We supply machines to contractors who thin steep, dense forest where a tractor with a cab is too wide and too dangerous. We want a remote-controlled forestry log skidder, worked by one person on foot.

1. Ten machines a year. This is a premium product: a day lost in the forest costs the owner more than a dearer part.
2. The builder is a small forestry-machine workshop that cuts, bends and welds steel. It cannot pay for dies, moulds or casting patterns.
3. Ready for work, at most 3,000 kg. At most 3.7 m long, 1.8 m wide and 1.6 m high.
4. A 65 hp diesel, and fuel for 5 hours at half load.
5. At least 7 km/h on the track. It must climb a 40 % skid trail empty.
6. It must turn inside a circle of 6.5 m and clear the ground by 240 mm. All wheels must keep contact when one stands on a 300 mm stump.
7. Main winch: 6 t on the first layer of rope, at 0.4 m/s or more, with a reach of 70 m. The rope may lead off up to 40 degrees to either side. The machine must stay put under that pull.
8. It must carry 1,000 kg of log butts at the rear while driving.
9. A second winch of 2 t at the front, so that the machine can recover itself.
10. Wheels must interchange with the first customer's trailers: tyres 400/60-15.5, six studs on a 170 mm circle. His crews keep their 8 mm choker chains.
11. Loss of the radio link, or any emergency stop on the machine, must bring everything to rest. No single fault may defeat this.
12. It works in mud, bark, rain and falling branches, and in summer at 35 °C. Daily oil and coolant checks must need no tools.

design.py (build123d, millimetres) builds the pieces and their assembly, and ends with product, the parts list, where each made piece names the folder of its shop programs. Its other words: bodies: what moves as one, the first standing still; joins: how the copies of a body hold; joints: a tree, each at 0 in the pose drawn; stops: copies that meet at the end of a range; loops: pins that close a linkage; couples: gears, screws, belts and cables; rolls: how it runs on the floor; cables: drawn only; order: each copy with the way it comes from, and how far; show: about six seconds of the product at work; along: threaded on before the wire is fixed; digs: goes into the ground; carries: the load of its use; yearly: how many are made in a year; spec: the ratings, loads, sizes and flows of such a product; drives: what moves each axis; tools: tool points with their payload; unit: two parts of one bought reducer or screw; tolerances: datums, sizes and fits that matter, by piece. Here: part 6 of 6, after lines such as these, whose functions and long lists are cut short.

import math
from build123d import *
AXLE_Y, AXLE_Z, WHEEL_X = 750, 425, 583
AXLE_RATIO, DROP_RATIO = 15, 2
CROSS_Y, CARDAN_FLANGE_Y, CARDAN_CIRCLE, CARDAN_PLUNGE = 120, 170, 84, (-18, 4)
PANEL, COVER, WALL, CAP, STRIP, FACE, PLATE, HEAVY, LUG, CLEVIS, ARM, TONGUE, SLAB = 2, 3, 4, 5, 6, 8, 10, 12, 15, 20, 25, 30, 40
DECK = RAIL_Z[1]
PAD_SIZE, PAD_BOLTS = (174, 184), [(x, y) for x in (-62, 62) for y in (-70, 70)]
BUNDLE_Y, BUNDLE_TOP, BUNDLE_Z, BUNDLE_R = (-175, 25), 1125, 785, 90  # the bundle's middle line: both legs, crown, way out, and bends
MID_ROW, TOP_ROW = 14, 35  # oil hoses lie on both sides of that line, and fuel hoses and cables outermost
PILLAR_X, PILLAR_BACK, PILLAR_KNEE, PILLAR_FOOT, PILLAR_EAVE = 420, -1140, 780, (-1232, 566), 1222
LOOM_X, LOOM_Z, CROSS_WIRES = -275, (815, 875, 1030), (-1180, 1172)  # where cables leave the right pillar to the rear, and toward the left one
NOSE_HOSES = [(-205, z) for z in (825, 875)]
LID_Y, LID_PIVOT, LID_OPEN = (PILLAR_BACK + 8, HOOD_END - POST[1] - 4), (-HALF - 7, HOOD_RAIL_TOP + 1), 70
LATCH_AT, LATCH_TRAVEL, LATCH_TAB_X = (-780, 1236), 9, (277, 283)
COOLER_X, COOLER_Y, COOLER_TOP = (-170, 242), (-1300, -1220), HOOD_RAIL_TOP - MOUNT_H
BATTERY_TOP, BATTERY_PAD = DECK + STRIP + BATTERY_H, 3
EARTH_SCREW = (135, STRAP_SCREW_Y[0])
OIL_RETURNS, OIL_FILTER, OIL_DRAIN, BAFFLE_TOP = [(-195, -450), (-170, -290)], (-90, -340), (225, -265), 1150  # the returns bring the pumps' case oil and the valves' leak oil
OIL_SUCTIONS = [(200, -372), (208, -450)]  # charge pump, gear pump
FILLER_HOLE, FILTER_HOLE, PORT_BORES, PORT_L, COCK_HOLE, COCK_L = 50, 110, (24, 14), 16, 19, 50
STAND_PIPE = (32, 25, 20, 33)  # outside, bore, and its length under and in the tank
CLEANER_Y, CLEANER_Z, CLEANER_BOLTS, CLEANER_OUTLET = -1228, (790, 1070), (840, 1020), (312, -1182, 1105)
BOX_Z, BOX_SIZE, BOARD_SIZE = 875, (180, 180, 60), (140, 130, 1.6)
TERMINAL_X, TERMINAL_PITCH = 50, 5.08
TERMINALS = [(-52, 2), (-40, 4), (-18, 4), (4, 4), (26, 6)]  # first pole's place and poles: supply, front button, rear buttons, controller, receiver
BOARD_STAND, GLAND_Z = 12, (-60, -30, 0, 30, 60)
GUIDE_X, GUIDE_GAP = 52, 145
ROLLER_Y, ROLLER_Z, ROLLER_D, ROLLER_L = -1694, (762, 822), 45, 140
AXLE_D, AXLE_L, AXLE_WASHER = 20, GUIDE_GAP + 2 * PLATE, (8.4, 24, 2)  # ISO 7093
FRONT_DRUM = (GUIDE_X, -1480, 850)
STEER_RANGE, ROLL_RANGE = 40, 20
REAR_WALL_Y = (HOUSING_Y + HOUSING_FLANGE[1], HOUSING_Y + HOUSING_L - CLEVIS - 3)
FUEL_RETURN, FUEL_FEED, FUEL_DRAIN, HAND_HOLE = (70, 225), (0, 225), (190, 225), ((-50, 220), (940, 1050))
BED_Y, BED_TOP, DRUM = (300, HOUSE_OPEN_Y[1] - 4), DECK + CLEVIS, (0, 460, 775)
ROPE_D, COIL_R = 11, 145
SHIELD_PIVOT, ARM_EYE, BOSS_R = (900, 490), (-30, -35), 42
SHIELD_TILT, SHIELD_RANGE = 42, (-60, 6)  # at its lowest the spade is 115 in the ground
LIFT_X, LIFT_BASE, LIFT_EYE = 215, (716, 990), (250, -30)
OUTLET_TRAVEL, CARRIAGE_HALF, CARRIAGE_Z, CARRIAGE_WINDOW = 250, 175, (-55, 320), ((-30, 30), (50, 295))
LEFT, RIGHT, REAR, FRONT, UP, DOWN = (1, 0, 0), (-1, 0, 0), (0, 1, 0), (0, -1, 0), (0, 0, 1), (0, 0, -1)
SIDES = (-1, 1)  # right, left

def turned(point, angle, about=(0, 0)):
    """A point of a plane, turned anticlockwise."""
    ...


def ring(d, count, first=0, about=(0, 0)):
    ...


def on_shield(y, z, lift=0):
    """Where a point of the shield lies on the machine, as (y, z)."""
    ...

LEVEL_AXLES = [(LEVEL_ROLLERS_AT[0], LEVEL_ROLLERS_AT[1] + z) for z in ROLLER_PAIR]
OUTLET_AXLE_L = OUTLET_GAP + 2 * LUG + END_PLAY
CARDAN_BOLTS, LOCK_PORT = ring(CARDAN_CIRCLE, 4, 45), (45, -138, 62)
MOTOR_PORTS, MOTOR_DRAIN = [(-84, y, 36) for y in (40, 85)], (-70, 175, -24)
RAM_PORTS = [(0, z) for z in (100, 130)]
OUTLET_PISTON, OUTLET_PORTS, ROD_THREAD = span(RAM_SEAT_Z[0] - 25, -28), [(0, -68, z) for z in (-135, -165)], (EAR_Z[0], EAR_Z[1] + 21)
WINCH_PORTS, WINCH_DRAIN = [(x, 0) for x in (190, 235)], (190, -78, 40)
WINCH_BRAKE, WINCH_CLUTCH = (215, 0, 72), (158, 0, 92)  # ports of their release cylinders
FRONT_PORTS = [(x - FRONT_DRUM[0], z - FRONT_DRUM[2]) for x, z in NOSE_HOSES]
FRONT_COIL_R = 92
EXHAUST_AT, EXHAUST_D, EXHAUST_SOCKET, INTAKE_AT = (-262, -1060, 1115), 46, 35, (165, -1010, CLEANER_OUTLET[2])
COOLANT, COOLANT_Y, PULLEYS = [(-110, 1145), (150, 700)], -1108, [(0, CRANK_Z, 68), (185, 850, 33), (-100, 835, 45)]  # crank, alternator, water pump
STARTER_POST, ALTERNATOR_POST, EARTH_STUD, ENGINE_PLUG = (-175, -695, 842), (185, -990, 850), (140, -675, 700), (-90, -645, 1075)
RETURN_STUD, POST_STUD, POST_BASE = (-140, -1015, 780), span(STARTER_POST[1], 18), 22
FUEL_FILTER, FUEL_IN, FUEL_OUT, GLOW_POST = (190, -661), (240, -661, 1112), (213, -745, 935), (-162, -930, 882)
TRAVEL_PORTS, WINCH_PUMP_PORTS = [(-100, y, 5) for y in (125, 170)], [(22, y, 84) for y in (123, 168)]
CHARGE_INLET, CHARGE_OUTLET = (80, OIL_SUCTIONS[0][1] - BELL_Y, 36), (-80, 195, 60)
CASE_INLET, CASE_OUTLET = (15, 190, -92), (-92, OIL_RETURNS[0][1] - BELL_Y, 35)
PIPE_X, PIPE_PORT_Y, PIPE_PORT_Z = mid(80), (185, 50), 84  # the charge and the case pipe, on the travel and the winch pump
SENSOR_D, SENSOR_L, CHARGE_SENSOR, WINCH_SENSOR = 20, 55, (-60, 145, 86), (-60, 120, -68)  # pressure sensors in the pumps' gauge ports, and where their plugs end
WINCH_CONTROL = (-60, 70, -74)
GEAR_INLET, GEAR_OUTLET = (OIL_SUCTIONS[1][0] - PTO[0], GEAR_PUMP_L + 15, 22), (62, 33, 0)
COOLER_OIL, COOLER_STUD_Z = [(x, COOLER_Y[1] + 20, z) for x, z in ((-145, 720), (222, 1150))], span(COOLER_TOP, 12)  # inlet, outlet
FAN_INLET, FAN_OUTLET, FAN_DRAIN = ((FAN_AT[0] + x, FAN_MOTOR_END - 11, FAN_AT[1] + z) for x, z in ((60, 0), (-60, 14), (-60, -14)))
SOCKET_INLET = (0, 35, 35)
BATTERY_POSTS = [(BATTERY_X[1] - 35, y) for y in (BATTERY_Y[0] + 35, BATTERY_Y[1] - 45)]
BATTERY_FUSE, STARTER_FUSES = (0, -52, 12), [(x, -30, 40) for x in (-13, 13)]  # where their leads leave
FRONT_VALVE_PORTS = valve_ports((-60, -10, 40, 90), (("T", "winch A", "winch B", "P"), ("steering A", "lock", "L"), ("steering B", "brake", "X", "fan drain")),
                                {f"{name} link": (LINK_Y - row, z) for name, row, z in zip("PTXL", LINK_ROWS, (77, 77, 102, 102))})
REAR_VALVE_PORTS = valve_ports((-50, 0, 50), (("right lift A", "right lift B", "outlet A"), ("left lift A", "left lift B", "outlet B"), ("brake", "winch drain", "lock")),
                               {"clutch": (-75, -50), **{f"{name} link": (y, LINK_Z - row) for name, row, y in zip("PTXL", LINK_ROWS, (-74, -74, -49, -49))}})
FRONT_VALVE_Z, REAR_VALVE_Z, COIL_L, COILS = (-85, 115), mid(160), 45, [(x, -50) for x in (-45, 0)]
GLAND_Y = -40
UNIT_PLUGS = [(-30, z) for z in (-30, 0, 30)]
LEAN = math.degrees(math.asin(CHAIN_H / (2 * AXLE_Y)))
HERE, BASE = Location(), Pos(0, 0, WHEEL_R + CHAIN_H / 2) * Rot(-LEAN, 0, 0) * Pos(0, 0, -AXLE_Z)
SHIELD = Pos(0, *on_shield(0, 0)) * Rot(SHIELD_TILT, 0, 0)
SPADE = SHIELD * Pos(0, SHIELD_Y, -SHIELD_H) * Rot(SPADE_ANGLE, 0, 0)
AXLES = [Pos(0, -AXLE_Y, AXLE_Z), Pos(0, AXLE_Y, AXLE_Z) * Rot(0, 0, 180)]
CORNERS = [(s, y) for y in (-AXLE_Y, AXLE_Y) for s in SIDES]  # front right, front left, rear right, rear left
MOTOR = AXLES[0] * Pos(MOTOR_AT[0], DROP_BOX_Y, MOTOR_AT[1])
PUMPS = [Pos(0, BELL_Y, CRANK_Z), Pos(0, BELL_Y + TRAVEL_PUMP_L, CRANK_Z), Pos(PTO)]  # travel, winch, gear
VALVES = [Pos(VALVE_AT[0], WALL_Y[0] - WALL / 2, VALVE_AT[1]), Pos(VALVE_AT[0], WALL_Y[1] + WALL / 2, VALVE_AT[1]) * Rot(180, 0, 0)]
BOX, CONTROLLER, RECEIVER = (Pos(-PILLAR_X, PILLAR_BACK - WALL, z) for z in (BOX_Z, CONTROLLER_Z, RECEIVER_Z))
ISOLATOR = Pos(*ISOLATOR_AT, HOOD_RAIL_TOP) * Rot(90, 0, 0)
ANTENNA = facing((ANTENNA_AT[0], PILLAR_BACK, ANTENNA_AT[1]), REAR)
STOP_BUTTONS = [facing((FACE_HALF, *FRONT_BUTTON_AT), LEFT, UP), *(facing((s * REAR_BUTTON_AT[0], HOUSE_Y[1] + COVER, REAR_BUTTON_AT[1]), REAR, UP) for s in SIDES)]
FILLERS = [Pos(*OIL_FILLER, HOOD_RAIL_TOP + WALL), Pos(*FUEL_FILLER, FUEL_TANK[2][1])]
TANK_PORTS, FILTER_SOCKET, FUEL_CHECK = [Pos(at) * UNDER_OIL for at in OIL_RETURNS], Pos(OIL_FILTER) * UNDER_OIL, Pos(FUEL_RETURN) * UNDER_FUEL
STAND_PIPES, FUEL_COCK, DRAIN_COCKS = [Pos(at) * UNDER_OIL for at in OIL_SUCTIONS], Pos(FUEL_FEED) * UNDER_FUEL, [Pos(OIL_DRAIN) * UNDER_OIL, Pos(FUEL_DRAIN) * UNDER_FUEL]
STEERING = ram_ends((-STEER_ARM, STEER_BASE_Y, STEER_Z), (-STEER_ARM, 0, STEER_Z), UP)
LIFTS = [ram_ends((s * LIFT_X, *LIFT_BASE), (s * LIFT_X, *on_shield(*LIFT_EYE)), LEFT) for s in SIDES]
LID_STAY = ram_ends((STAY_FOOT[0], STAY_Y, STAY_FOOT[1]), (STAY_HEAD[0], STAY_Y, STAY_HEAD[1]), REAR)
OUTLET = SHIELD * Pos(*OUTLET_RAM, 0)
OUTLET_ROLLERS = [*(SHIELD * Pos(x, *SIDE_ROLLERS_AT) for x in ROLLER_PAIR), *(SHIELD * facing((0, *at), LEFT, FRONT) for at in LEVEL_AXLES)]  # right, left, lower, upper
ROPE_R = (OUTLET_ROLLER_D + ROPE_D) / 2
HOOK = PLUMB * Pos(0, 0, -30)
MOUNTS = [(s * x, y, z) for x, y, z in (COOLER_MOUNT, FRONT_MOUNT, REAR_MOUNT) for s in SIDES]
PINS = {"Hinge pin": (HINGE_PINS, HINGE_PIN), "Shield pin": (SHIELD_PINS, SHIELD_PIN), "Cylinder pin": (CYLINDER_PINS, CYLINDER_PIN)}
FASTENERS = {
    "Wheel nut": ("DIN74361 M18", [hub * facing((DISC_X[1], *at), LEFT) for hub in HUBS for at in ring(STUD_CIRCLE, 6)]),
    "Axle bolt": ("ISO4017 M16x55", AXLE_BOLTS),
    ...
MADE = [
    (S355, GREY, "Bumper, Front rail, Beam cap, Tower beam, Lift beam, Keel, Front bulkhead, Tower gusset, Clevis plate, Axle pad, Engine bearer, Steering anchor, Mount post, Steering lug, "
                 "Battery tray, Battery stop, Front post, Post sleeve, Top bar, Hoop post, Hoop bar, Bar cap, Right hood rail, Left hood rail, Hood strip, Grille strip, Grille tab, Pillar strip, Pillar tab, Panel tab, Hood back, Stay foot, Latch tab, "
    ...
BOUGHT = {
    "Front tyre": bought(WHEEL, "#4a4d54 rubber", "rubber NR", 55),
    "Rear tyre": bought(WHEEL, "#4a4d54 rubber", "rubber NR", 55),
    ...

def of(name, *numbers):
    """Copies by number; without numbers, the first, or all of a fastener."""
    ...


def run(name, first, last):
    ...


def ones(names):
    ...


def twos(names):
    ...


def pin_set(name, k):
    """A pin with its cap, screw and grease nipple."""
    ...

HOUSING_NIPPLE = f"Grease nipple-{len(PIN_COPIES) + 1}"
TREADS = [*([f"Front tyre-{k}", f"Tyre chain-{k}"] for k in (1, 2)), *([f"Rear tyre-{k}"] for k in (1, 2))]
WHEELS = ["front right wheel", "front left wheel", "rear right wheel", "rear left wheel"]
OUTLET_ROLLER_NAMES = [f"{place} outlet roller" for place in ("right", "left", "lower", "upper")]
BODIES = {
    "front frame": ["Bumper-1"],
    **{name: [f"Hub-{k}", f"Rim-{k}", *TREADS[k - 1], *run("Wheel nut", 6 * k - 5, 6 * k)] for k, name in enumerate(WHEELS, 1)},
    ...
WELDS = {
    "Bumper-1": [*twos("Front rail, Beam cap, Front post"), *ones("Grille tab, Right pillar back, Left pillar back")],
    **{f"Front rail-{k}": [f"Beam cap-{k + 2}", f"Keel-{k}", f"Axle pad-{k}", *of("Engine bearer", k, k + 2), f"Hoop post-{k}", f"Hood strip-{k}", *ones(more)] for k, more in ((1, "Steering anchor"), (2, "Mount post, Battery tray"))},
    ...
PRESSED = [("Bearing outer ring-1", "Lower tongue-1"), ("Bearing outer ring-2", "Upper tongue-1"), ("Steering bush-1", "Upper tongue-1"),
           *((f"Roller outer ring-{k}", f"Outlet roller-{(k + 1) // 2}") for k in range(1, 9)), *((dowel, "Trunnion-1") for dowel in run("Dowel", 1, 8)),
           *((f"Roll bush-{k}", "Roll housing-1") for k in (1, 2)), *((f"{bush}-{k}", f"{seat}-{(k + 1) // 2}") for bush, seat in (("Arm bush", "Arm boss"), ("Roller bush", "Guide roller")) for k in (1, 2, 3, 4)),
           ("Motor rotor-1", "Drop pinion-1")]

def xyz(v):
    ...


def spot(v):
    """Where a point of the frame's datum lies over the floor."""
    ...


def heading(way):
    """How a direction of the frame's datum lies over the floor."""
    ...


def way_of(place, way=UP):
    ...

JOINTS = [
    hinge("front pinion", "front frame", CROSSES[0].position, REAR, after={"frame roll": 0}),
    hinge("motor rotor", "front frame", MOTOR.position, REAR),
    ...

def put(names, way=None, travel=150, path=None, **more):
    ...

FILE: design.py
def screw_in(name, *numbers, singly=False, clear=3):
    """Steps for screws or nuts: one for each direction that they come from, or one each where room is short. They start so far clear of their hole."""
    standard, places = FASTENERS[name]
    steps = {}
    for k in numbers or range(1, len(places) + 1):
        steps.setdefault((k * singly, *way_of(places[k - 1])), []).append(f"{name}-{k}")
    return [put(names, key[1:], int(standard.partition("x")[2] or 25) + clear) for key, names in steps.items()]


def fit_pin(name, k):
    places, (_, grip, _) = PINS[name]
    way, (pin_copy, cap, screw, nipple) = Vector(way_of(places[k - 1])), pin_set(name, k)
    return [put(pin_copy, xyz(way), grip + 3), put(cap, xyz(-way), 10), put(screw, xyz(-way), 28), put(nipple, xyz(way), 10)]


def fit_outlet_roller(k):
    """The roller goes between its cheeks, and the axle through both."""
    way = Vector(way_of(OUTLET_ROLLERS[k - 1]))
    return [put(f"@{OUTLET_ROLLER_NAMES[k - 1]}", OUT, 260), put(f"Outlet axle-{k}", xyz(way), OUTLET_AXLE_L + 3),
            put(f"Shield pin cap-{2 * k + 1}", xyz(way), 10), put(f"Shield pin cap-{2 * k + 2}", xyz(-way), 10), *screw_in("Outlet axle screw", 2 * k - 1, 2 * k)]


def fit_bearings(k):
    """Into both ends of an outlet roller; grease holds the washers until the axle is in."""
    way = Vector(way_of(OUTLET_ROLLERS[k - 1]))
    return [put(names, xyz(way * s), 45) for n, s in ((2 * k - 1, 1), (2 * k, -1)) for names in ([f"Roller outer ring-{n}", f"Roller inner ring-{n}"], f"Support washer-{n}")]


def mount_bolts(*numbers):
    """They are slid in under the bearers, from the middle."""
    return [put(f"Mount bolt-{k}", path=[[0, 0, -23], [-MOUNTS[k - 1][0] / 2, 0, 0]]) for k in numbers]


def each_side(right, left=None, travel=150):
    """Pieces that come in from their own side."""
    return [put(right, RIGHT, travel), put(left, LEFT, travel)]


def group(name, *steps):
    return {"group": name, "steps": list(steps)}


OUT, IN, RISE = (way_of(SHIELD, way) for way in (REAR, FRONT, UP))
AXLE_TILT = 3  # the rear axle slides in nose up, under the shield's pivots

ORDER = [
    # Front frame
    put("Bumper-1"), *each_side("Beam cap-1", "Beam cap-2"), put(twos("Front rail"), REAR), put(of("Beam cap", 3, 4), REAR), put(twos("Keel"), DOWN, 300),
    put("Front bulkhead-1", REAR), put("Tower beam-1", UP), put(twos("Tower gusset"), UP), put(run("Clevis plate", 1, 4), REAR),
    put(twos("Axle pad"), DOWN), put(ones("Steering anchor, Mount post"), UP), put(run("Engine bearer", 1, 6), UP), *(put(c, LEFT) for c in twos("Steering lug")), put("Pin stop-3", UP), put("Battery tray-1", UP), put(twos("Battery stop"), UP),
    put([*twos("Front post"), *twos("Hoop post")], UP), put(run("Post sleeve", 1, 4), FRONT, 50), put(ones("Top bar, Hoop bar"), UP), put(run("Bar cap", 1, 4), UP),
    put([*twos("Grille strip, Pillar strip"), "Grille tab-1"], FRONT), *screw_in("Nose nut"), put("Cooler wall-1", REAR), put("Right pillar wall-1", path=[[0, 10, 0], [0, 0, 750]]), put("Left pillar wall-1", LEFT, 300),
    *each_side("Right pillar back-1", "Left pillar back-1", 300), put(ones("Right hood rail, Left hood rail"), UP, 200), *each_side(of("Hood strip", 1, 3), of("Hood strip", 2, 4), 300),
    *each_side(ones("Pillar tab, Panel tab"), "Pillar tab-2", 30), *screw_in("Pillar nut"), put("Hood back-1", FRONT), put("Stay foot-1", FRONT), put("Hose hoop-1", REAR), put("Latch tab-1", UP),
    # Yoke and rear frame
    group("yoke", put("Yoke plate-1"), put(ones("Lower tongue, Upper tongue"), FRONT), put(ones("Bearing outer ring, Bearing inner ring"), DOWN, 50), put(["Bearing outer ring-2", "Bearing inner ring-2"], UP, 50),
          put("Steering bush-1", UP, 50), put("Lock pin-1", UP, 100), put("Trunnion-1", REAR), put(run("Dowel", 1, 8), REAR, 40), *screw_in("Trunnion screw")),
    group("roll housing", put("Roll housing-1"), put("Roll bush-1", FRONT, 60), put("Roll bush-2", REAR, 60)),
    group("rear frame", put("Rear bulkhead-1"), *each_side("Keel-3", "Keel-4"), put("Rear bulkhead-2", UP, 320), put(twos("Roll stop"), FRONT), *each_side("Rear rail-1", "Rear rail-2"),
          put(of("Beam cap", 5, 6), FRONT), put(of("Beam cap", 7, 8), REAR), put(twos("Inner cheek"), UP), put([*of("Hoop post", 3, 4), *twos("Rear post")], UP), *each_side("Outer cheek-1", "Outer cheek-2"),
          put(of("Axle pad", 3, 4), DOWN), put("Winch bed-1", UP, 800), put(["Hoop bar-2", "Lift beam-1"], UP), put(of("Bar cap", 5, 6), UP), put(run("Base lug", 1, 4), REAR), *each_side(of("Pin stop", 1, 5), of("Pin stop", 2, 4), 50),
          put("Housing front-1", FRONT),
          put(twos("Housing rail"), UP, 300), *each_side(of("Housing strip", 1, 3), of("Housing strip", 2, 4)),
          put("@roll housing", FRONT, 200), *screw_in("Housing screw", singly=True, clear=20), put(HOUSING_NIPPLE, UP, 10), put("Rear valve block-1", REAR, 60), *screw_in("Valve screw", 5, 6, 7, 8),
          put("Bundle grommet-1", FRONT, 10)),
    put(ones("Steering barrel, Steering rod"), REAR, 700), *fit_pin("Cylinder pin", 1),
    put("@yoke", REAR, 200), *fit_pin("Hinge pin", 1), *fit_pin("Hinge pin", 2), *fit_pin("Cylinder pin", 2),
    put("@rear frame", REAR, 260), put("Roll retainer-1", REAR, 250), *screw_in("Retainer screw"),
    # Axles and cardan shaft
    put(run("Rubber mount", 3, 6), UP, 60), *mount_bolts(3, 4, 5, 6),
    group("rear axle", put(["Axle housing-2", "Pinion shaft-2", "Pinion tube-1", *of("Hub", 3, 4)]), put([*twos("Flange yoke, Cardan cross"), *ones("Cardan sleeve, Cardan spline")], FRONT, 40), *screw_in("Cardan screw", 5, 6, 7, 8, singly=True)),
    put("@rear axle", xyz((0, *turned((1, 0), -AXLE_TILT))), 1150, turn={"at": spot((0, REAR_WALL_Y[1] - 35, AXLE_Z)), "axis": RIGHT, "angle": AXLE_TILT}),
    group("front axle", put([*ones("Axle housing, Pinion shaft, Drop box, Drop gear, Drop pinion"), *twos("Hub")]), put(ones("Travel motor, Motor rotor"), REAR, 60), *screw_in("Pump screw", 1, 2)),
    put("@front axle", path=[[0, -30, 0], [0, 0, -400]]), *screw_in("Cardan screw", 1, 2, 3, 4, singly=True), *screw_in("Axle bolt"),
    *(put(f"Axle nut-{k}", path=[[0, 0, 40], [1.5 * x, 0, 0], [0, -y, 0]]) for k, (x, y) in enumerate(len(CORNERS) * PAD_BOLTS, 1)),
    # Engine bay
    *(put(f"Edge guard-{k}", path=[[-12 * s, 0, 0], [0, -60, 0], [0, 0, 650]]) for k, s in zip((1, 2), SIDES)),
    put(run("Grommet", 1, 5), REAR, 10), put([*of("Grommet", 6, 7), "Intake grommet-1"], LEFT, 10),
    put("Front valve block-1", FRONT, 60), *screw_in("Valve screw", 1, 2, 3, 4),
    group("cooler", put(ones("Cooler, Fan")), put("Cooler seal-1", FRONT, 30), put(twos("Rubber mount"), DOWN, 30), *screw_in("Mount nut", 1, 2, singly=True), put(of("Rubber mount", 7, 8), UP, 30)),
    put("@cooler", path=[[0, 30, 0], [0, 0, 750]]), *mount_bolts(1, 2),
    group("power pack", put("Engine-1"), put("Gear pump-1", REAR, 40), *screw_in("Gear pump screw"), put("Coupling-1", REAR, 60), *screw_in("Coupling screw"), put("Bell housing-1", REAR, 60), *screw_in("Bell screw"),
          put("Travel pump-1", REAR, 60), *screw_in("Pump screw", 3, 4)),
    put("@power pack", path=[[0, 0, 28], [0, 20, 0], [0, 0, 750]]), *screw_in("Mount nut", 3, 4, 5, 6, singly=True),
    put("Winch pump-1", path=[[0, 45, 0], [0, 0, 200], [0, -100, 0], [0, 0, 450]]), put(of("Pump screw", 5), path=[[0, 33, 0], [0, 0, 500]]), put(of("Pump screw", 6), path=[[0, 33, 0], [450, 0, 0]]),
    put("Starter fuses-1", path=[[0, 32, 0], [-300, 0, 0]]), *screw_in("Starter nut"), put("Earth screw-1", path=[[0, 0, 50], [450, 0, 0]]),
    put("Battery-1", path=[[0, 0, 26], [450, 0, 0]]), put(ones("Battery pad, Battery fuse"), path=[[0, 0, 40], [450, 0, 0]]), put("Battery strap-1", path=[[0, 0, 300], [0, -40, 0], [450, 0, 0]]), put(of("Strap screw"), path=[[0, 0, 300], [0, -40, 0], [450, 0, 0]]),
    put(ones("Stay tube, Stay rod"), UP, 400), put("Stay screw-1", FRONT, 35),
    group("control box", put("Control box-1"), put(run("Gland", 1, 5), LEFT, 20), put("Stop board-1", FRONT, 70), *screw_in("Board screw"), put("Control box lid-1", FRONT, 20), *screw_in("Box screw")),
    put("@control box", FRONT, 220), put(ones("Controller, Receiver"), FRONT, 220), *screw_in("Unit screw", *range(1, 9)),
    group("return filter", put("Return filter-1"), put("Filter seal-1", DOWN, 20), put("Flange seal-1", DOWN, 320)),
    group("oil tank", put("Oil tank shell-1"), put("Oil tank baffle-1", UP, 300), put("Oil tank end-1", FRONT), put("Oil tank end-2", REAR), put([*twos("Stand pipe"), *ones("Tank port, Leak port, Drain cock, Filter socket")], DOWN, 50),
          put("Oil tank deck-1", UP), put("Filler cap-1", UP, 280), put("Filter ring-1", UP, 30), put("@return filter", UP, 320), *screw_in("Filter screw", clear=20), put("Isolator-1", DOWN, 60), *screw_in("Isolator screw")),
    put("@oil tank", UP, 450), *screw_in("Tank screw", 1, 2, 3, 4),
    # Covers of the front frame
    put("Cowl-1", UP), *screw_in("Cowl screw"), *screw_in("Mount nut", 7, 8), put(twos("Lid buffer"), UP, 20),
    group("lid", put("Lid-1"), put("Stay lug-1", DOWN, 60), *screw_in("Latch nut"), *(put([f"Hinge frame leaf-{k}", f"Hinge lid leaf-{k}"], RIGHT, 20) for k in (1, 2)),
          *screw_in("Lid screw"), *screw_in("Lid nut"), put("Lid handle-1", UP, 20), *screw_in("Lid handle screw")),
    put("@lid", UP), *screw_in("Hinge screw"), put(ones("Latch body, Latch bolt"), LEFT, 30), put("Stay screw-2", path=[[0, -35, 0], [0, 0, -130], [-400, 0, 0]]),
    *(step for k, side, way in ((1, "Right", RIGHT), (2, "Left", LEFT)) for step in (
        group(f"{side} side", put(f"{side} side panel-1"), put(f"Handle-{k}", way, 20), *screw_in("Handle screw", 2 * k - 1, 2 * k)), put(f"@{side} side", way))), *screw_in("Side screw"),
    group("exhaust", put("Silencer-1"), put("Tail pipe-1", REAR, 100), put("Rain cap-1", UP, 40), put("Exhaust clamp-1", LEFT, 30)), put("@exhaust", RIGHT, 300), *screw_in("Clamp bolt"),
    group("heat guard", put("Heat guard-1"), put("Heat baffle-1", FRONT, 20)), put("@heat guard", RIGHT, 200), *screw_in("Heat guard screw"),
    put("Antenna-1", REAR, 30), *screw_in("Antenna nut"),
    put("Skid plate-1", DOWN), *screw_in("Skid bolt"),
    *(step for k in (1, 2) for step in (group(f"belly {k}", put(f"Belly plate-{k}"), put(run("Belly rib", 3 * k - 2, 3 * k), UP)), put(f"@belly {k}", DOWN))), *screw_in("Belly bolt"),
    # Nose box
    *(group(f"roller {k}", put(f"Guide roller-{k}"), *each_side(f"Roller bush-{2 * k - 1}", f"Roller bush-{2 * k}", 40), *each_side(f"Roller seal-{2 * k}", f"Roller seal-{2 * k - 1}", 10)) for k in (1, 2)),
    group("front winch", put(ones("Front winch frame, Front drum")), put("Front rope-1", in_place="wound")),
    group("nose box", put("Nose floor-1"), put("Nose cross bar-1", FRONT), put("Nose cross bar-2", REAR), *each_side("Nose side bar-1", "Nose side bar-2"), *each_side(of("Nose post", 1, 3), of("Nose post", 2, 4)),
          put(twos("Nose top bar"), UP), put(run("Nose cap", 1, 4), UP), put(run("Nose lug", 1, 4), REAR), *each_side("Nose web-1", "Nose web-2"), put("Nose face-1", FRONT), put("Guide sill-1", FRONT),
          put(twos("Guide cheek"), FRONT), put("Guide ramp-1", FRONT), put(ones("Ramp strip, Ramp lip"), FRONT), *screw_in("Ramp screw"), *(put(f"@roller {k}", FRONT) for k in (1, 2)),
          put(twos("Roller axle"), LEFT, AXLE_L + 3), *each_side(of("Axle washer", 2, 4), of("Axle washer", 1, 3), 10), *screw_in("Roller screw"), put(twos("Grease screw"), LEFT, 19),
          put("@front winch", UP, 400), *screw_in("Front winch bolt"), put("Right nose panel-1", path=[[0, -4.5, 0], [-300, 0, 0]]), put("Left nose panel-1", path=[[0, -4.5, 0], [300, 0, 0]]), *screw_in("Nose panel screw")),
    put("@nose box", FRONT), *screw_in("Nose bolt"), put("Upper grille-1", path=[[0, -8, 0], [0, 0, 650]]), put("Lower grille-1", FRONT, 450),
    put(of("Grille screw", 1, 4), path=[[0, -70, 0], [0, 0, 400]]), *screw_in("Grille screw", 2, 3, *range(5, 10), clear=440),
    put("Nose cover-1", UP, 400), put("Cover grip-1", UP, 30), *screw_in("Nose cover screw"),
    put("Air cleaner-1", LEFT, 300), *screw_in("Unit screw", 9, 10), group("left pillar", put("Left pillar-1"), put("Stop button-1", LEFT, 50), put("Button nut-1", RIGHT, 50)),
    *each_side("Right pillar-1", "@left pillar", 300), *screw_in("Pillar screw"), *screw_in("Pillar rear screw"),
    # Main winch, fuel tank and covers of the rear frame
    group("main winch", put(ones("Winch frame, Winch drum, Pressure roller")), put("Main rope-1", in_place="wound")), put("@main winch", UP, 800), *screw_in("Winch bolt"), *screw_in("Winch nut", clear=15),
    group("fuel tank", put("Fuel tank deck-1"), put(["Fuel check valve-1", "Fuel cock-1", "Drain cock-2"], DOWN, 30), put("Fuel pickup-1", UP, 30), put(twos("Fuel tank baffle"), UP),
          put("Fuel tank shell-1", UP, 250), put("Fuel tank end-1", FRONT), put("Fuel tank end-2", REAR), put("Filler cap-2", UP, 180)),
    put("@fuel tank", UP, 350), *screw_in("Tank screw", *range(5, 11)),
    group("tank guard", put("Tank guard-1"), put(of("Stop button", 2, 3), REAR, 50), put(of("Button nut", 2, 3), FRONT, 50)), put("@tank guard", UP, 350),
    group("holder", put("Holder floor-1"), put("Holder wall-1", UP)), put("@holder", RIGHT), *screw_in("Tank guard screw"),
    *each_side("Right housing panel-1", "Left housing panel-1"), *screw_in("Housing panel screw"),
    # Shield
    *(group(name, put(f"Outlet roller-{k}"), *fit_bearings(k)) for k, name in enumerate(OUTLET_ROLLER_NAMES, 1)),
    group("carriage", put("Carriage-1"), put("Carriage ear-1", IN), put(twos("Outlet cheek"), OUT), put(twos("Outlet bridge"), OUT, 220), *(step for k in (1, 2, 3, 4) for step in fit_outlet_roller(k)),
          *each_side(of("Way shoe", 1, 3), of("Way shoe", 2, 4), 30), *screw_in("Shoe screw")),
    group("shield", put("Shield plate-1"), put(ones("Spade beam, Wear edge"), way_of(SPADE, FRONT)), *each_side("Beam cap-9", "Beam cap-10"), put(twos("Shield arm"), IN), put(twos("Shield post"), IN), *each_side("Arm boss-1", "Arm boss-2", 50),
          put([*ones("Shield top beam, Ram seat"), *of("Beam cap", 11, 12), *run("Lift lug", 1, 4)], IN), put(of("Pin stop", 6, 7), IN, 400), put(twos("Way spacer"), OUT), put(twos("Upper wing rib, Lower wing rib"), OUT),
          *each_side(of("Arm bush", 1, 3), of("Arm bush", 2, 4), 30), *(put([f"Lift barrel-{k}", f"Lift rod-{k}"], IN, 120) for k in (1, 2)), *fit_pin("Cylinder pin", 5), *fit_pin("Cylinder pin", 6),
          put(ones("Outlet barrel, Outlet rod"), IN), *screw_in("Ram screw"), put("@carriage", OUT, aside={"Outlet rod-1": heading(Vector(RISE) * (ROD_THREAD[0] - ROD_THREAD[1] - 2))}),
          put(twos("Way shim"), OUT), *(put(f"Way keeper-{k}", path=[xyz(Vector(OUT) * 100), [s * 100, 0, 0]]) for k, s in zip((1, 2), SIDES)), *screw_in("Way screw"), put("Rod nut-1", path=[xyz(Vector(RISE) * 22), xyz(Vector(IN) * 100)])),
    put("@shield", REAR, 400), *(step for name, k in (("Shield pin", 1), ("Shield pin", 2), ("Cylinder pin", 3), ("Cylinder pin", 4)) for step in fit_pin(name, k)), put("Rope hook-1", REAR, 200),
    # Wheels
    *(put([f"Rim-{k + 1}", TREADS[k][0]], (s, 0, 0), 400) for k, (s, _) in enumerate(CORNERS)), *screw_in("Wheel nut"), put(twos("Tyre chain"), in_place="tied"),
]


def lead(d, finish, *way, rounded=3.6):
    """A hose, cable or rope drawn through corners, each rounded to so many diameters or to a fourth number; a body's name goes before the corners that it carries.

    Through a corner that is FREE it hangs as it likes, and is held again where the bend ends."""
    corners = []
    for item in way:
        if isinstance(item, str):
            body = item
        else:
            x, y, z, r = (*item, rounded * d)[:4]
            corners.append((body, Vector(x, y, z), r))
    ways = [(b[1] - a[1]).normalized() for a, b in zip(corners, corners[1:])]
    through = [(*corners[0][:2], ways[0])]
    for (body, at, r), (onward, *_), before, after in zip(corners[1:], corners[2:], ways, ways[1:]):
        half = math.radians(before.get_angle(after)) / 2
        reach = r * math.tan(half)
        bend = [(at - before * reach, before), (at + (after - before).normalized() * (r / math.cos(half) - r), (before + after).normalized()), (at + after * reach, after)]
        through += [(onward, *bend[2])] if body == FREE else [(body, *point) for point in (bend if half > 0.3 else bend[::2] if half > 0.03 else bend[1:2])]
    return {"d": d, "finish": finish, "through": [[body, spot(at), heading(way)] for body, at, way in (*through, (*corners[-1][:2], ways[-1]))]}


def port(place, at, way=FRONT, straight=0):
    """The mouth of a fitting on a placed piece, or a point so far in front of it."""
    return (place * Pos(Vector(at) + Vector(way) * straight)).position


def leaving(place, at, way, straight):
    return [port(place, at), port(place, at, way, straight)]


def entering(place, at, way, straight):
    return leaving(place, at, way, straight)[::-1]


def front_valve(name):
    return VALVES[0], *FRONT_VALVE_PORTS[name]


def rear_valve(name):
    return VALVES[1], *REAR_VALVE_PORTS[name]


def crossing(x, row):
    """A strand of the bundle, from its front leg to the rear housing; row counts outward in the arch."""
    front, rear, top = BUNDLE_Y[0] - row, BUNDLE_Y[1] + row, BUNDLE_TOP + row
    return [(x, front, top, BUNDLE_R + row), (x, rear, top, BUNDLE_R + row), FREE, (x, rear, BUNDLE_Z + row, BUNDLE_R - row), R]


def link(name, d, x, row):
    """It joins a gallery of the front valve block to that of the rear one."""
    start, end = port(*front_valve(name)), port(*rear_valve(name))
    return lead(d, HOSE, F, start, (x, start.Y, start.Z), *crossing(x, row), (x, end.Y, end.Z), end)


def outlet_hose(k, side):
    """It crosses in front of the winch, runs back on the left of the bed, clear of the rope, and bends freely about the shield's pivot."""
    start, turn = leaving(*rear_valve(f"outlet {side}"), 32 + 14 * k)
    x, z = 238 - 14 * k, BED_TOP + 12
    return lead(8, HOSE, R, start, turn, (turn.X, turn.Y, z), (x, turn.Y, z), (x, BED_Y[1] + 14, z), (x - 50, AXLE_Y + 40, 540),
                FREE, (x - 70, *SHIELD_PIVOT, 250), "shield", *entering(OUTLET, OUTLET_PORTS[k], FRONT, 80))


def loom(pin, y):
    """A strand of the controller's loom, through the pillar's back and on along the hood's side to y."""
    start, middle = port(*plug(CONTROLLER, 1, pin)), port(*plug(CONTROLLER, 1))
    x, z = LOOM_X + middle.Y - start.Y, start.Z
    return [start, (x, start.Y, z), (x, PILLAR_BACK + 20, z), (x, PILLAR_BACK + 80, z - 25), (x, y, z - 25)]


def gland(k, out):
    """From the gland's inner mouth to so far beyond its nut."""
    return leaving(BOX, (BOX_SIZE[0] / 2 - 8, GLAND_Y, GLAND_Z[k]), LEFT, 33 + out)


def cores(k):
    """A cable's cores, from its gland to the poles of its terminal."""
    (first, poles), mouth, turn = TERMINALS[k], BOX_SIZE[0] / 2 - 8, TERMINAL_X + 13 + 2.5 * k
    ends = zip(ring(4.4, poles, 270, (GLAND_Y, GLAND_Z[k])), ((-COVER - BOARD_STAND - 6, first + n * TERMINAL_PITCH) for n in range(poles)))
    return [lead(2, WIRE if n else RED, F, *(port(BOX, at) for at in ((mouth, *a), (turn, *a), (turn, *b), (TERMINAL_X + 5.3, *b)))) for n, (a, b) in enumerate(ends)]


def plug(unit, k, pin=None):
    y, z = UNIT_PLUGS[k] if pin is None else ring(13, 6, 0, UNIT_PLUGS[k])[pin]
    return unit, (98, y, z), LEFT


def spout(place, length=PORT_L):
    return place, (0, 0, length), UP


def button(k, core):
    return STOP_BUTTONS[k], (core, 0, -45), DOWN


F, R, FREE, HOSE, WIRE, RED = "front frame", "rear frame", "free", "black rubber", "#202226 plastic", "#b3261c plastic"


def wrap(body, centre, r, angle, way=1):
    """A point of a rope that lies on a wheel; it runs anticlockwise if way is 1."""
    return [body, spot((0, *turned((centre[0] + r, centre[1]), angle, centre))), heading((0, *turned((0, way), angle)))]


HOSES = [
    # Closed loops to the travel motor and the main winch
    *(lead(25, HOSE, F, port(PUMPS[0], a), *entering(MOTOR, b, RIGHT, MOTOR.position.X + b[0] - a[0])) for a, b in zip(TRAVEL_PORTS, MOTOR_PORTS)),
    *(lead(20, HOSE, F, port(PUMPS[1], a), *crossing(a[0], row), (a[0], y, BUNDLE_Z + row), (b[0], y, DRUM[2]), port(Pos(DRUM), (b[0], -110, b[1])))
      for a, b, row, y in zip(WINCH_PUMP_PORTS, WINCH_PORTS[::-1], (MID_ROW, -MID_ROW), (240, 272))),
    # The travel pump feeds the winch pump with charge oil through one pipe, and takes its case oil through the other
    *(lead(12, "zinc steel", F, *leaving(PUMPS[0], (x, PIPE_PORT_Y[0], PIPE_PORT_Z), UP, 44), *entering(PUMPS[1], (x, PIPE_PORT_Y[1], PIPE_PORT_Z), UP, 44), rounded=3.3) for x in PIPE_X),
    # Suction
    *(lead(32, HOSE, F, port(*spout(pipe, STAND_PIPE[2])), (*at, port(pump, inlet).Z), port(pump, inlet), rounded=3.2) for pipe, at, pump, inlet in zip(STAND_PIPES, OIL_SUCTIONS, PUMPS[::2], (CHARGE_INLET, GEAR_INLET))),
    # Gear pump to fan motor, on to the valves, and back through cooler and filter
    lead(16, HOSE, F, *leaving(PUMPS[2], GEAR_OUTLET, FRONT, 40), (270, -890, 800), (270, -1050, 960), *entering(HERE, FAN_INLET, LEFT, 174)),
    lead(16, HOSE, F, *leaving(HERE, FAN_OUTLET, RIGHT, 190), (-235, -900, 930), (-235, -400, 910), *entering(*front_valve("P"), 80)),
    lead(20, HOSE, F, *leaving(*front_valve("T"), 100), (-270, -450, 750), (-270, -880, 750), *entering(HERE, COOLER_OIL[0], REAR, 110)),
    lead(20, HOSE, F, *leaving(HERE, COOLER_OIL[1], REAR, 610), (OIL_FILTER[0], -512, COOLER_OIL[1][2]), *entering(FILTER_SOCKET, SOCKET_INLET, REAR, 137)),
    link("P link", 16, -6, MID_ROW), link("T link", 16, -6, -MID_ROW),
    # Charge oil for brakes, locks and clutch
    lead(8, HOSE, F, port(PUMPS[0], CHARGE_OUTLET), *entering(*front_valve("X"), 124)), link("X link", 8, -26, MID_ROW),
    # Case and leak oil, straight to the tank
    lead(16, HOSE, F, *leaving(MOTOR, MOTOR_DRAIN, RIGHT, 60), (CASE_INLET[0], -275, 575), *entering(PUMPS[0], CASE_INLET, DOWN, 40)),
    lead(28, HOSE, F, port(PUMPS[0], CASE_OUTLET), *entering(*spout(TANK_PORTS[0]), 109), rounded=3.4),
    lead(8, HOSE, F, *leaving(HERE, FAN_DRAIN, RIGHT, 145), (-169, -520, 925), (-130, -400, 910), port(*front_valve("fan drain"))),
    lead(12, HOSE, R, *leaving(*rear_valve("winch drain"), 46), (-70, 292, 880), (WINCH_DRAIN[0], 292, 880), *entering(Pos(DRUM), WINCH_DRAIN, UP, 65)),
    link("L link", 12, -26, -MID_ROW), lead(16, HOSE, F, port(*front_valve("L")), *entering(*spout(TANK_PORTS[1]), 84)),
    # Steering, front winch, parking brake and lock
    lead(10, HOSE, F, *leaving(*front_valve("steering A"), 115), (-45, -330, 665), (-45, -400, 600), "steering barrel", *entering(STEERING[0], (0, 72, RAM_PORTS[0][1]), REAR, 62)),
    lead(10, HOSE, F, *leaving(*front_valve("steering B"), 60), (-60, -335, 640), (-62, -410, 620), "steering barrel", *entering(STEERING[0], (0, 72, RAM_PORTS[1][1]), REAR, 45)),
    *(lead(14, HOSE, F, *leaving(*front_valve(f"winch {side}"), 60), (-240, -420, z), (-240, -950, z), (x, -1100, z), port(Pos(FRONT_DRUM), (at[0], 62, at[1]))) for side, (x, z), at in zip("AB", NOSE_HOSES, FRONT_PORTS)),
    lead(8, HOSE, F, *leaving(*front_valve("brake"), 112), (-65, -335, 700), *entering(AXLES[0], (0, 420, 70), UP, 130)),
    lead(8, HOSE, F, *leaving(*front_valve("lock"), 200), (-135, -445, 690), (-75, -450, 585), (-60, -600, 578), (-60, -800, 575), *entering(AXLES[0], LOCK_PORT, UP, 90)),
    # Shield, rope outlet, winch brake, free-spool clutch and rear lock
    *(lead(10, HOSE, R, *leaving(*rear_valve(f"right lift {side}"), 60), FREE, (-LIFT_X, 600, 830 - 55 * k), "right lift barrel", *entering(LIFTS[0][0], (0, 72, RAM_PORTS[k][1]), REAR, 50 + 40 * k)) for k, side in enumerate("AB")),
    *(lead(10, HOSE, R, *leaving(*rear_valve(f"left lift {side}"), 40), (-172, 400, 900 - 28 * k), (-172, 615 - 15 * k, 1000 - 25 * k), (LIFT_X, 615 - 15 * k, 1000 - 25 * k), FREE, (LIFT_X, 615 - 15 * k, 830 - 55 * k, 80), "left lift barrel",
           *entering(LIFTS[1][0], (0, 72, RAM_PORTS[k][1]), REAR, 50 + 40 * k)) for k, side in enumerate("AB")),
    *(outlet_hose(k, side) for k, side in enumerate("AB")),
    lead(6, HOSE, R, *leaving(*rear_valve("brake"), 28), (-130, 274, 990), (WINCH_BRAKE[0], 274, 990), *entering(Pos(DRUM), WINCH_BRAKE, UP, 143)),
    lead(6, HOSE, R, *leaving(*rear_valve("clutch"), 30), (-60, 260, 970), (WINCH_CLUTCH[0], 290, 970), *entering(Pos(DRUM), WINCH_CLUTCH, UP, 103)),
    lead(6, HOSE, R, *leaving(*rear_valve("lock"), 28), (-95, 274, 645), (-95, 372, 645), (-95, 372, 545), (-160, 700, 545), (-160, AXLE_Y - LOCK_PORT[1], AXLE_Z + LOCK_PORT[2] + 24), *entering(AXLES[1], LOCK_PORT, UP, 24)),
    # Fuel between filter and cock, and between injection pump and non-return valve; coolant, and intake air
    lead(10, HOSE, F, *leaving(HERE, FUEL_IN, LEFT, 44), (284, FUEL_IN[1], 921), *((x, BUNDLE_Y[0] - TOP_ROW, 921) for x in (284, FUEL_FEED[0])), *crossing(FUEL_FEED[0], TOP_ROW),
         (*FUEL_FEED, BUNDLE_Z + TOP_ROW), port(*spout(FUEL_COCK, COCK_L))),
    lead(10, HOSE, F, *leaving(HERE, FUEL_OUT, LEFT, 58), *((x, BUNDLE_Y[0] - TOP_ROW, FUEL_OUT[2]) for x in (271, 14)), *crossing(14, TOP_ROW),
         (14, FUEL_RETURN[1], BUNDLE_Z + TOP_ROW), (14, FUEL_RETURN[1], 880), *entering(*spout(FUEL_CHECK, COCK_L), 40)),
    *(lead(36, HOSE, F, (x, COOLER_Y[1] + 25, z), (x, COOLANT_Y, z)) for x, z in COOLANT),
    lead(46, HOSE, F, CLEANER_OUTLET, (INTAKE_AT[0], *CLEANER_OUTLET[1:]), INTAKE_AT, rounded=3.1),
]
ROPES = [
    {"d": ROPE_D, "finish": "steel", "through": [wrap(R, DRUM[1:], COIL_R + 7, 89, -1), *(wrap("carriage", on_shield(*LEVEL_AXLES[1]), ROPE_R, a) for a in (-91, -65)),
                                                 *(wrap("carriage", on_shield(*LEVEL_AXLES[0]), ROPE_R, a, -1) for a in (115, 77, 38, LEAN)), ["hook", spot(HOOK.position), DOWN]]},
    lead(8, "steel", F, (GUIDE_X, FRONT_DRUM[1], FRONT_DRUM[2] - FRONT_COIL_R - 5), (GUIDE_X, ROLLER_Y + 20, sum(ROLLER_Z) / 2), (GUIDE_X, ROLLER_Y - 20, sum(ROLLER_Z) / 2)),
]
SUPPLY_FORK = (LOOM_X, -1090, LOOM_Z[0])  # where the supply's two cores part

SENSOR_FORKS = [(-125, -482, 899), port(PUMPS[1], WINCH_CONTROL, RIGHT, 60)]  # where the sensors' leads leave the pumps' cables
WIRES = [
    # Battery, starter and alternator
    lead(12, RED, F, *leaving(HERE, (*BATTERY_POSTS[0], BATTERY_TOP + 20), UP, 55), (250, -510, 890), *entering(ISOLATOR, (12, -56, 0), FRONT, 190)),
    lead(12, RED, F, *leaving(ISOLATOR, (-12, -56, 0), FRONT, 120), (-200, -570, 1040), (-205, -590, 890), *entering(Pos(STARTER_POST), (0, POST_STUD[1] - POST_STUD[0], 0), REAR, 32)),
    lead(12, WIRE, F, *leaving(HERE, (*BATTERY_POSTS[1], BATTERY_TOP + 20), UP, 49), (275, -300, 850), (275, -520, 850), *entering(HERE, EARTH_STUD, LEFT, 135)),
    lead(8, RED, F, *leaving(HERE, ALTERNATOR_POST, REAR, 45), (248, -900, 880), (248, -640, 880), *entering(Pos(*BATTERY_POSTS[0], BATTERY_TOP), BATTERY_FUSE, FRONT, 60)),
    lead(8, WIRE, F, Vector(EARTH_STUD) + (-4, 7, 0), (160, -600, 640), *entering(HERE, (*EARTH_SCREW, DECK + STRIP + 6), UP, 42)),  # bonds engine and frame
    lead(6, RED, F, port(Pos(STARTER_POST), STARTER_FUSES[1]), GLOW_POST),
    # Control box: supply, front stop button, rear stop buttons, controller, receiver
    *(core for k in range(len(TERMINALS)) for core in cores(k)),
    lead(8, WIRE, F, *gland(0, 30), (LOOM_X, -955, LOOM_Z[0]), (-270, -895, 851), (-205, -845, 851), *entering(Pos(STARTER_POST), STARTER_FUSES[0], FRONT, 60)),
    lead(4, WIRE, F, SUPPLY_FORK, (-240, -1050, 795), *entering(HERE, RETURN_STUD, RIGHT, 60)),
    lead(6, WIRE, F, *gland(1, 25), (-280, -1250, 870), (-280, -1250, 1120), *((x, CROSS_WIRES[0] - 4, CROSS_WIRES[1]) for x in (-285, 320)), *entering(*button(0, 0), 130)),
    lead(6, WIRE, F, *gland(2, 30), (LOOM_X, -1090, LOOM_Z[1]), (-256, -900, 945), *((x, BUNDLE_Y[0] - TOP_ROW, z) for x, z in ((-256, 945), (-256, 996), (-12, 996))), *crossing(-12, TOP_ROW),
         (-12, 165, BUNDLE_Z + TOP_ROW), (-12, 165, 900), (-70, 156, 1000), (-70, 156, 1269), (-200, 180, 1269), *entering(*button(1, 4), 458)),
    lead(6, WIRE, R, *leaving(*button(1, -4), 458), *entering(*button(2, -4), 458)),
    lead(8, WIRE, F, *gland(3, 42), *entering(*plug(CONTROLLER, 0), 59)),
    lead(6, WIRE, F, *gland(4, 23), (-282, -1225, 975), (-282, -1225, 1105), *entering(*plug(RECEIVER, 1), 40)),
    lead(6, WIRE, F, *leaving(*plug(CONTROLLER, 2), 30), *entering(*plug(RECEIVER, 0), 30)),
    lead(5, WIRE, F, *leaving(ANTENNA, (0, 0, -16), DOWN, 24), *((x, CROSS_WIRES[0] + 4, CROSS_WIRES[1]) for x in (330, -260)), port(*plug(RECEIVER, 2))),
    # Controller: engine, both pumps, both valve blocks, speed pickup; each pump's cable forks to its pressure sensor
    lead(6, WIRE, F, *loom(2, -640), (-230, -600, 1075), *entering(HERE, ENGINE_PLUG, REAR, 45)),
    lead(6, WIRE, F, *loom(3, -545), (-150, -500, 899), *entering(PUMPS[0], (-75, 70, 99), RIGHT, 25)),
    lead(6, WIRE, F, *loom(4, -300), (-272, -240, 900), *entering(PUMPS[1], WINCH_CONTROL, RIGHT, 212)),
    lead(6, WIRE, F, *loom(0, -200), *entering(VALVES[0], (COILS[0][0] - 18, COILS[0][1], FRONT_VALVE_Z[1] + 30), RIGHT, 43)),
    lead(6, WIRE, F, *loom(1, BUNDLE_Y[0] - TOP_ROW), (-22, BUNDLE_Y[0] - TOP_ROW, 1008), *crossing(-22, TOP_ROW), (-22, 188, BUNDLE_Z + TOP_ROW), (-22, 188, 1000),
         *entering(VALVES[1], (*COILS[1], REAR_VALVE_Z[0] - COIL_L), DOWN, 55)),
    lead(5, WIRE, F, *loom(5, -340), (-282, -300, 900), (-282, -300, 670), (-20, -300, 670), *entering(MOTOR, (-82, 150, 22), RIGHT, 83)),
    *(lead(4, WIRE, F, fork, *entering(pump, sensor, RIGHT, 35)) for fork, pump, sensor in zip(SENSOR_FORKS, PUMPS, (CHARGE_SENSOR, WINCH_SENSOR))),
]

WORK_CYCLE = [({"front pinion": -1200}, 1), ({"shield": SHIELD_RANGE[0]}, 1), ({"main winch": -60}, 0.8), ({"main winch": 0, "front winch": 360}, 0.8),
              ({"rope outlet": -150}, 0.6), ({"rope outlet": 0, "shield": 0}, 1), ({"steering": 30, "front pinion": 1800}, 1.5)]

product = {
    "name": "Radio-controlled articulated log skidder",
    "yearly": 10,
    "pieces": {
        **{name: {"folder": name.lower().replace(" ", "_"), "material": material, "finish": finish} for material, finish, names in MADE for name in names.split(", ")},
        **{name: {"bought": standard} for name, (standard, _) in FASTENERS.items()},
        **BOUGHT,
    },
    "bodies": BODIES,
    "joins": [*([a, b, "weld"] for a, others in WELDS.items() for b in others), *([*two, "press"] for two in PRESSED), ["Rain cap-1", "Tail pipe-1", "clamp"], ["Exhaust clamp-1", "Silencer-1", "clamp"], ["Lock pin-1", "Upper tongue-1", "rests"],
              *([guard, "Hood back-1", "clamp"] for guard in twos("Edge guard")), ["Cooler seal-1", "Cooler-1", "glue"],
              ["Battery fuse-1", "Battery-1", "clamp"], ["Battery pad-1", "Battery strap-1", "glue"],
              ["Main rope-1", "Winch drum-1", "linked"], ["Front rope-1", "Front drum-1", "linked"]],
    "joints": JOINTS,
    "stops": [{"joint": "frame roll", "at": -s * ROLL_RANGE, "between": ["Yoke plate-1", f"Roll stop-{k}"]} for k, s in zip((1, 2), SIDES)] + [
        {"joint": "lid", "at": 0, "between": ["Lid-1", "Lid buffer-1"]}, {"joint": "lid", "at": LID_OPEN, "between": ["Stay rod-1", "Stay tube-1"]},
        *({"joint": "latch", "at": at, "between": ["Latch bolt-1", "Latch body-1"]} for at in (0, LATCH_TRAVEL)),
        *({"joint": "rope outlet", "at": at, "between": ["Outlet rod-1", "Outlet barrel-1"]} for at in (-OUTLET_TRAVEL, 0))],
    "loops": [{"between": ["steering rod", "yoke"], "at": spot(STEERING[1].position), "axis": heading(UP)},
              *({"between": [f"{side} lift rod", "shield"], "at": spot(ram[1].position), "axis": LEFT} for side, ram in zip(("right", "left"), LIFTS)),
              *({"between": ["rear cross", "rear pinion"], "at": spot((s * 33, CROSS_Y, AXLE_Z)), "axis": LEFT} for s in SIDES),
              {"between": ["stay rod", "lid"], "at": spot(LID_STAY[1].position), "axis": heading(REAR)}],
    # The wheels are coupled as with both differentials locked; the operator can open them
    "couples": [{"follows": "motor rotor", "drive": "front pinion", "ratio": -DROP_RATIO, "between": ["Drop pinion-1", "Drop gear-1"], "unit": True},
                *({"follows": name, "drive": "front pinion" if k < 2 else "rear pinion", "ratio": 1 / AXLE_RATIO, "between": [f"Hub-{k + 1}", f"Pinion shaft-{k // 2 + 1}"], "unit": True} for k, name in enumerate(WHEELS)),
                {"follows": "rope", "drive": "main winch", "ratio": -math.radians(COIL_R), "drum": "Main rope-1"}],
    # A cylinder has no brake: its load-holding valve holds it
    "drives": [{"joint": "front pinion", "by": ["Travel motor-1", "Motor rotor-1"], "rated": 480, "peak": 600, "speed": 4500, "brake": True},
               {"joint": "steering", "by": ["Steering barrel-1", "Steering rod-1"], "rated": 5900, "peak": 7700, "speed": 23, "brake": True},
               {"joint": "shield", "by": ["Lift barrel-1", "Lift rod-1"], "rated": 12500, "peak": 21000, "speed": 14, "brake": True},
               {"joint": "rope outlet", "by": ["Outlet barrel-1", "Outlet rod-1"], "rated": 52000, "peak": 69000, "speed": 60, "brake": True},
               {"joint": "main winch", "by": ["Winch frame-1", "Winch drum-1"], "rated": 5600, "peak": 5600, "speed": 300, "brake": True},  # the relief opens at 59 kN, half of the rope's breaking force
               {"joint": "front winch", "by": ["Front winch frame-1", "Front drum-1"], "rated": 980, "peak": 1200, "speed": 280, "brake": True},
               {"joint": "fan", "by": ["Cooler-1", "Fan-1"], "rated": 5, "peak": 6, "speed": 18500}],
    "tools": [{"on": "Outlet cheek-1", "at": spot(OUTLET_ROLLERS[2].position), "payload_kg": 1000}],
    "rolls": {"along": FRONT, "wheels": [[name, *tread] for name, tread in zip(WHEELS, TREADS)], "driven_by": WHEELS[0]},
    "digs": [*ones("Shield plate, Spade beam, Wear edge"), *twos("Shield arm"), *of("Beam cap", 9, 10)],
    # Supply: battery 12 V 90 Ah and alternator 60 A, through the isolator (250 A) to the starter (50 mm2). The alternator's lead (16 mm2) has a fuse of 80 A on the battery.
    #   On the starter's post: fuse 50 A to the glow relay (10 mm2, 40 A), and fuse 15 A to the stop board (2.5 mm2, 11 A), which returns to a stud on the engine.
    # Stop board: rail 1, 12 V 1 A, fuse 5 A: receiver and the controller's logic. Rails 2 and 3, 12 V 5 A and fuse 7.5 A each, each behind two force-guided relays (8 A) in series:
    #   rail 2 feeds the controller's outputs to engine and pumps, rail 3 those to the valve blocks.
    # Stop circuit: each safety output of the receiver passes one contact of each of the three buttons, and holds one relay of each rail. The relays' opening contacts report back on two lines.
    #   The receiver switches on only at the transmitter's start key, and only if all four relays had dropped; a stop stays until that key is pressed again. Without rails 2 and 3 the pumps
    #   go to neutral, the valves shut, the spring brakes and the winch's clutch close, and the fuel solenoid drops; the fan stops with the engine.
    # Controller outputs, 3 A each: fuel solenoid, start relay and glow relay 3, speed actuator 2 (900 to 2500 rpm), all over the engine's plug; travel pump 2, winch pump 2;
    #   front valve block 7 (steering 2, front winch 2; on/off: parking brake, front lock, unloader); rear valve block 7 (shield 2, outlet 2; on/off: winch brake, free-spool clutch, rear lock).
    # Controller inputs: speed pickup of the travel motor; coolant temperature, oil pressure and speed over the engine's plug; the receiver over CAN; and over the pumps' cables two sensors of 4 to 20 mA:
    #   the winch pressure, by which it strokes the winch pump to hold a set tension, and the charge pressure, under 18 bar of which it centres both pumps and lets the brakes close.
    # Oil: closed loops to the travel motor, with relief at 350 bar, and to the main winch, with relief at 280; the travel pump's charge pump refills both through its filter.
    #   The charge pump's 25 bar also feed gallery X of both valve blocks, and nothing else reaches the brakes, locks and clutch; they vent into gallery L, as do the cases of the winch and fan motors.
    #   The cases of the travel motor and the winch pump drain into the travel pump's, and that through 0.2 m of DN 19 straight into the tank: 0.1 bar at 35 l/min of cold oil.
    #   The gear pump's 26 l/min pass the fan motor (45 bar, 3100 rpm, 1.3 m3/s of air), the valve blocks (180 bar while a section works, else the unloader is open), the oil cooler and the return filter.
    "cables": [*HOSES, *ROPES, *WIRES],
    "order": ORDER,
    "show": [{"move": {**move, "frame roll": round(-LEAN * math.sin(math.radians(move.get("steering", 0))), 2)}, "seconds": seconds} for move, seconds in WORK_CYCLE],
    # The dowel holes are reamed on the bench through both pieces, screwed together, and each pair is marked
    "tolerances": {"together": [["Trunnion", "Yoke plate"], ["Trunnion", "Roll retainer"]]},
    "carries": [{"on": ["Outlet roller-3"], "newtons": 10000}],
    "spec": {"grams": 2600000,
             "volts": 12,
             "loads": [{"on": "Winch frame-1", "newtons": 59000, "way": heading(REAR)}, {"on": "Front winch frame-1", "newtons": 20000, "way": heading(FRONT)},
                       {"on": "Outlet roller-4", "newtons": 49000, "way": heading(RISE)}],  # the rope along the ways, with the shield down and the log uphill
             "flows": [{"of": fluid, "bar": 0, "in": spot(port(filler, (0, 0, -70))), "out": spot(port(outlet, (0, 0, 12))), "bore": clear}
                       for fluid, filler, outlet, clear in zip(("oil", "diesel"), FILLERS, (STAND_PIPES[1], FUEL_COCK), (24, 14))]},
}
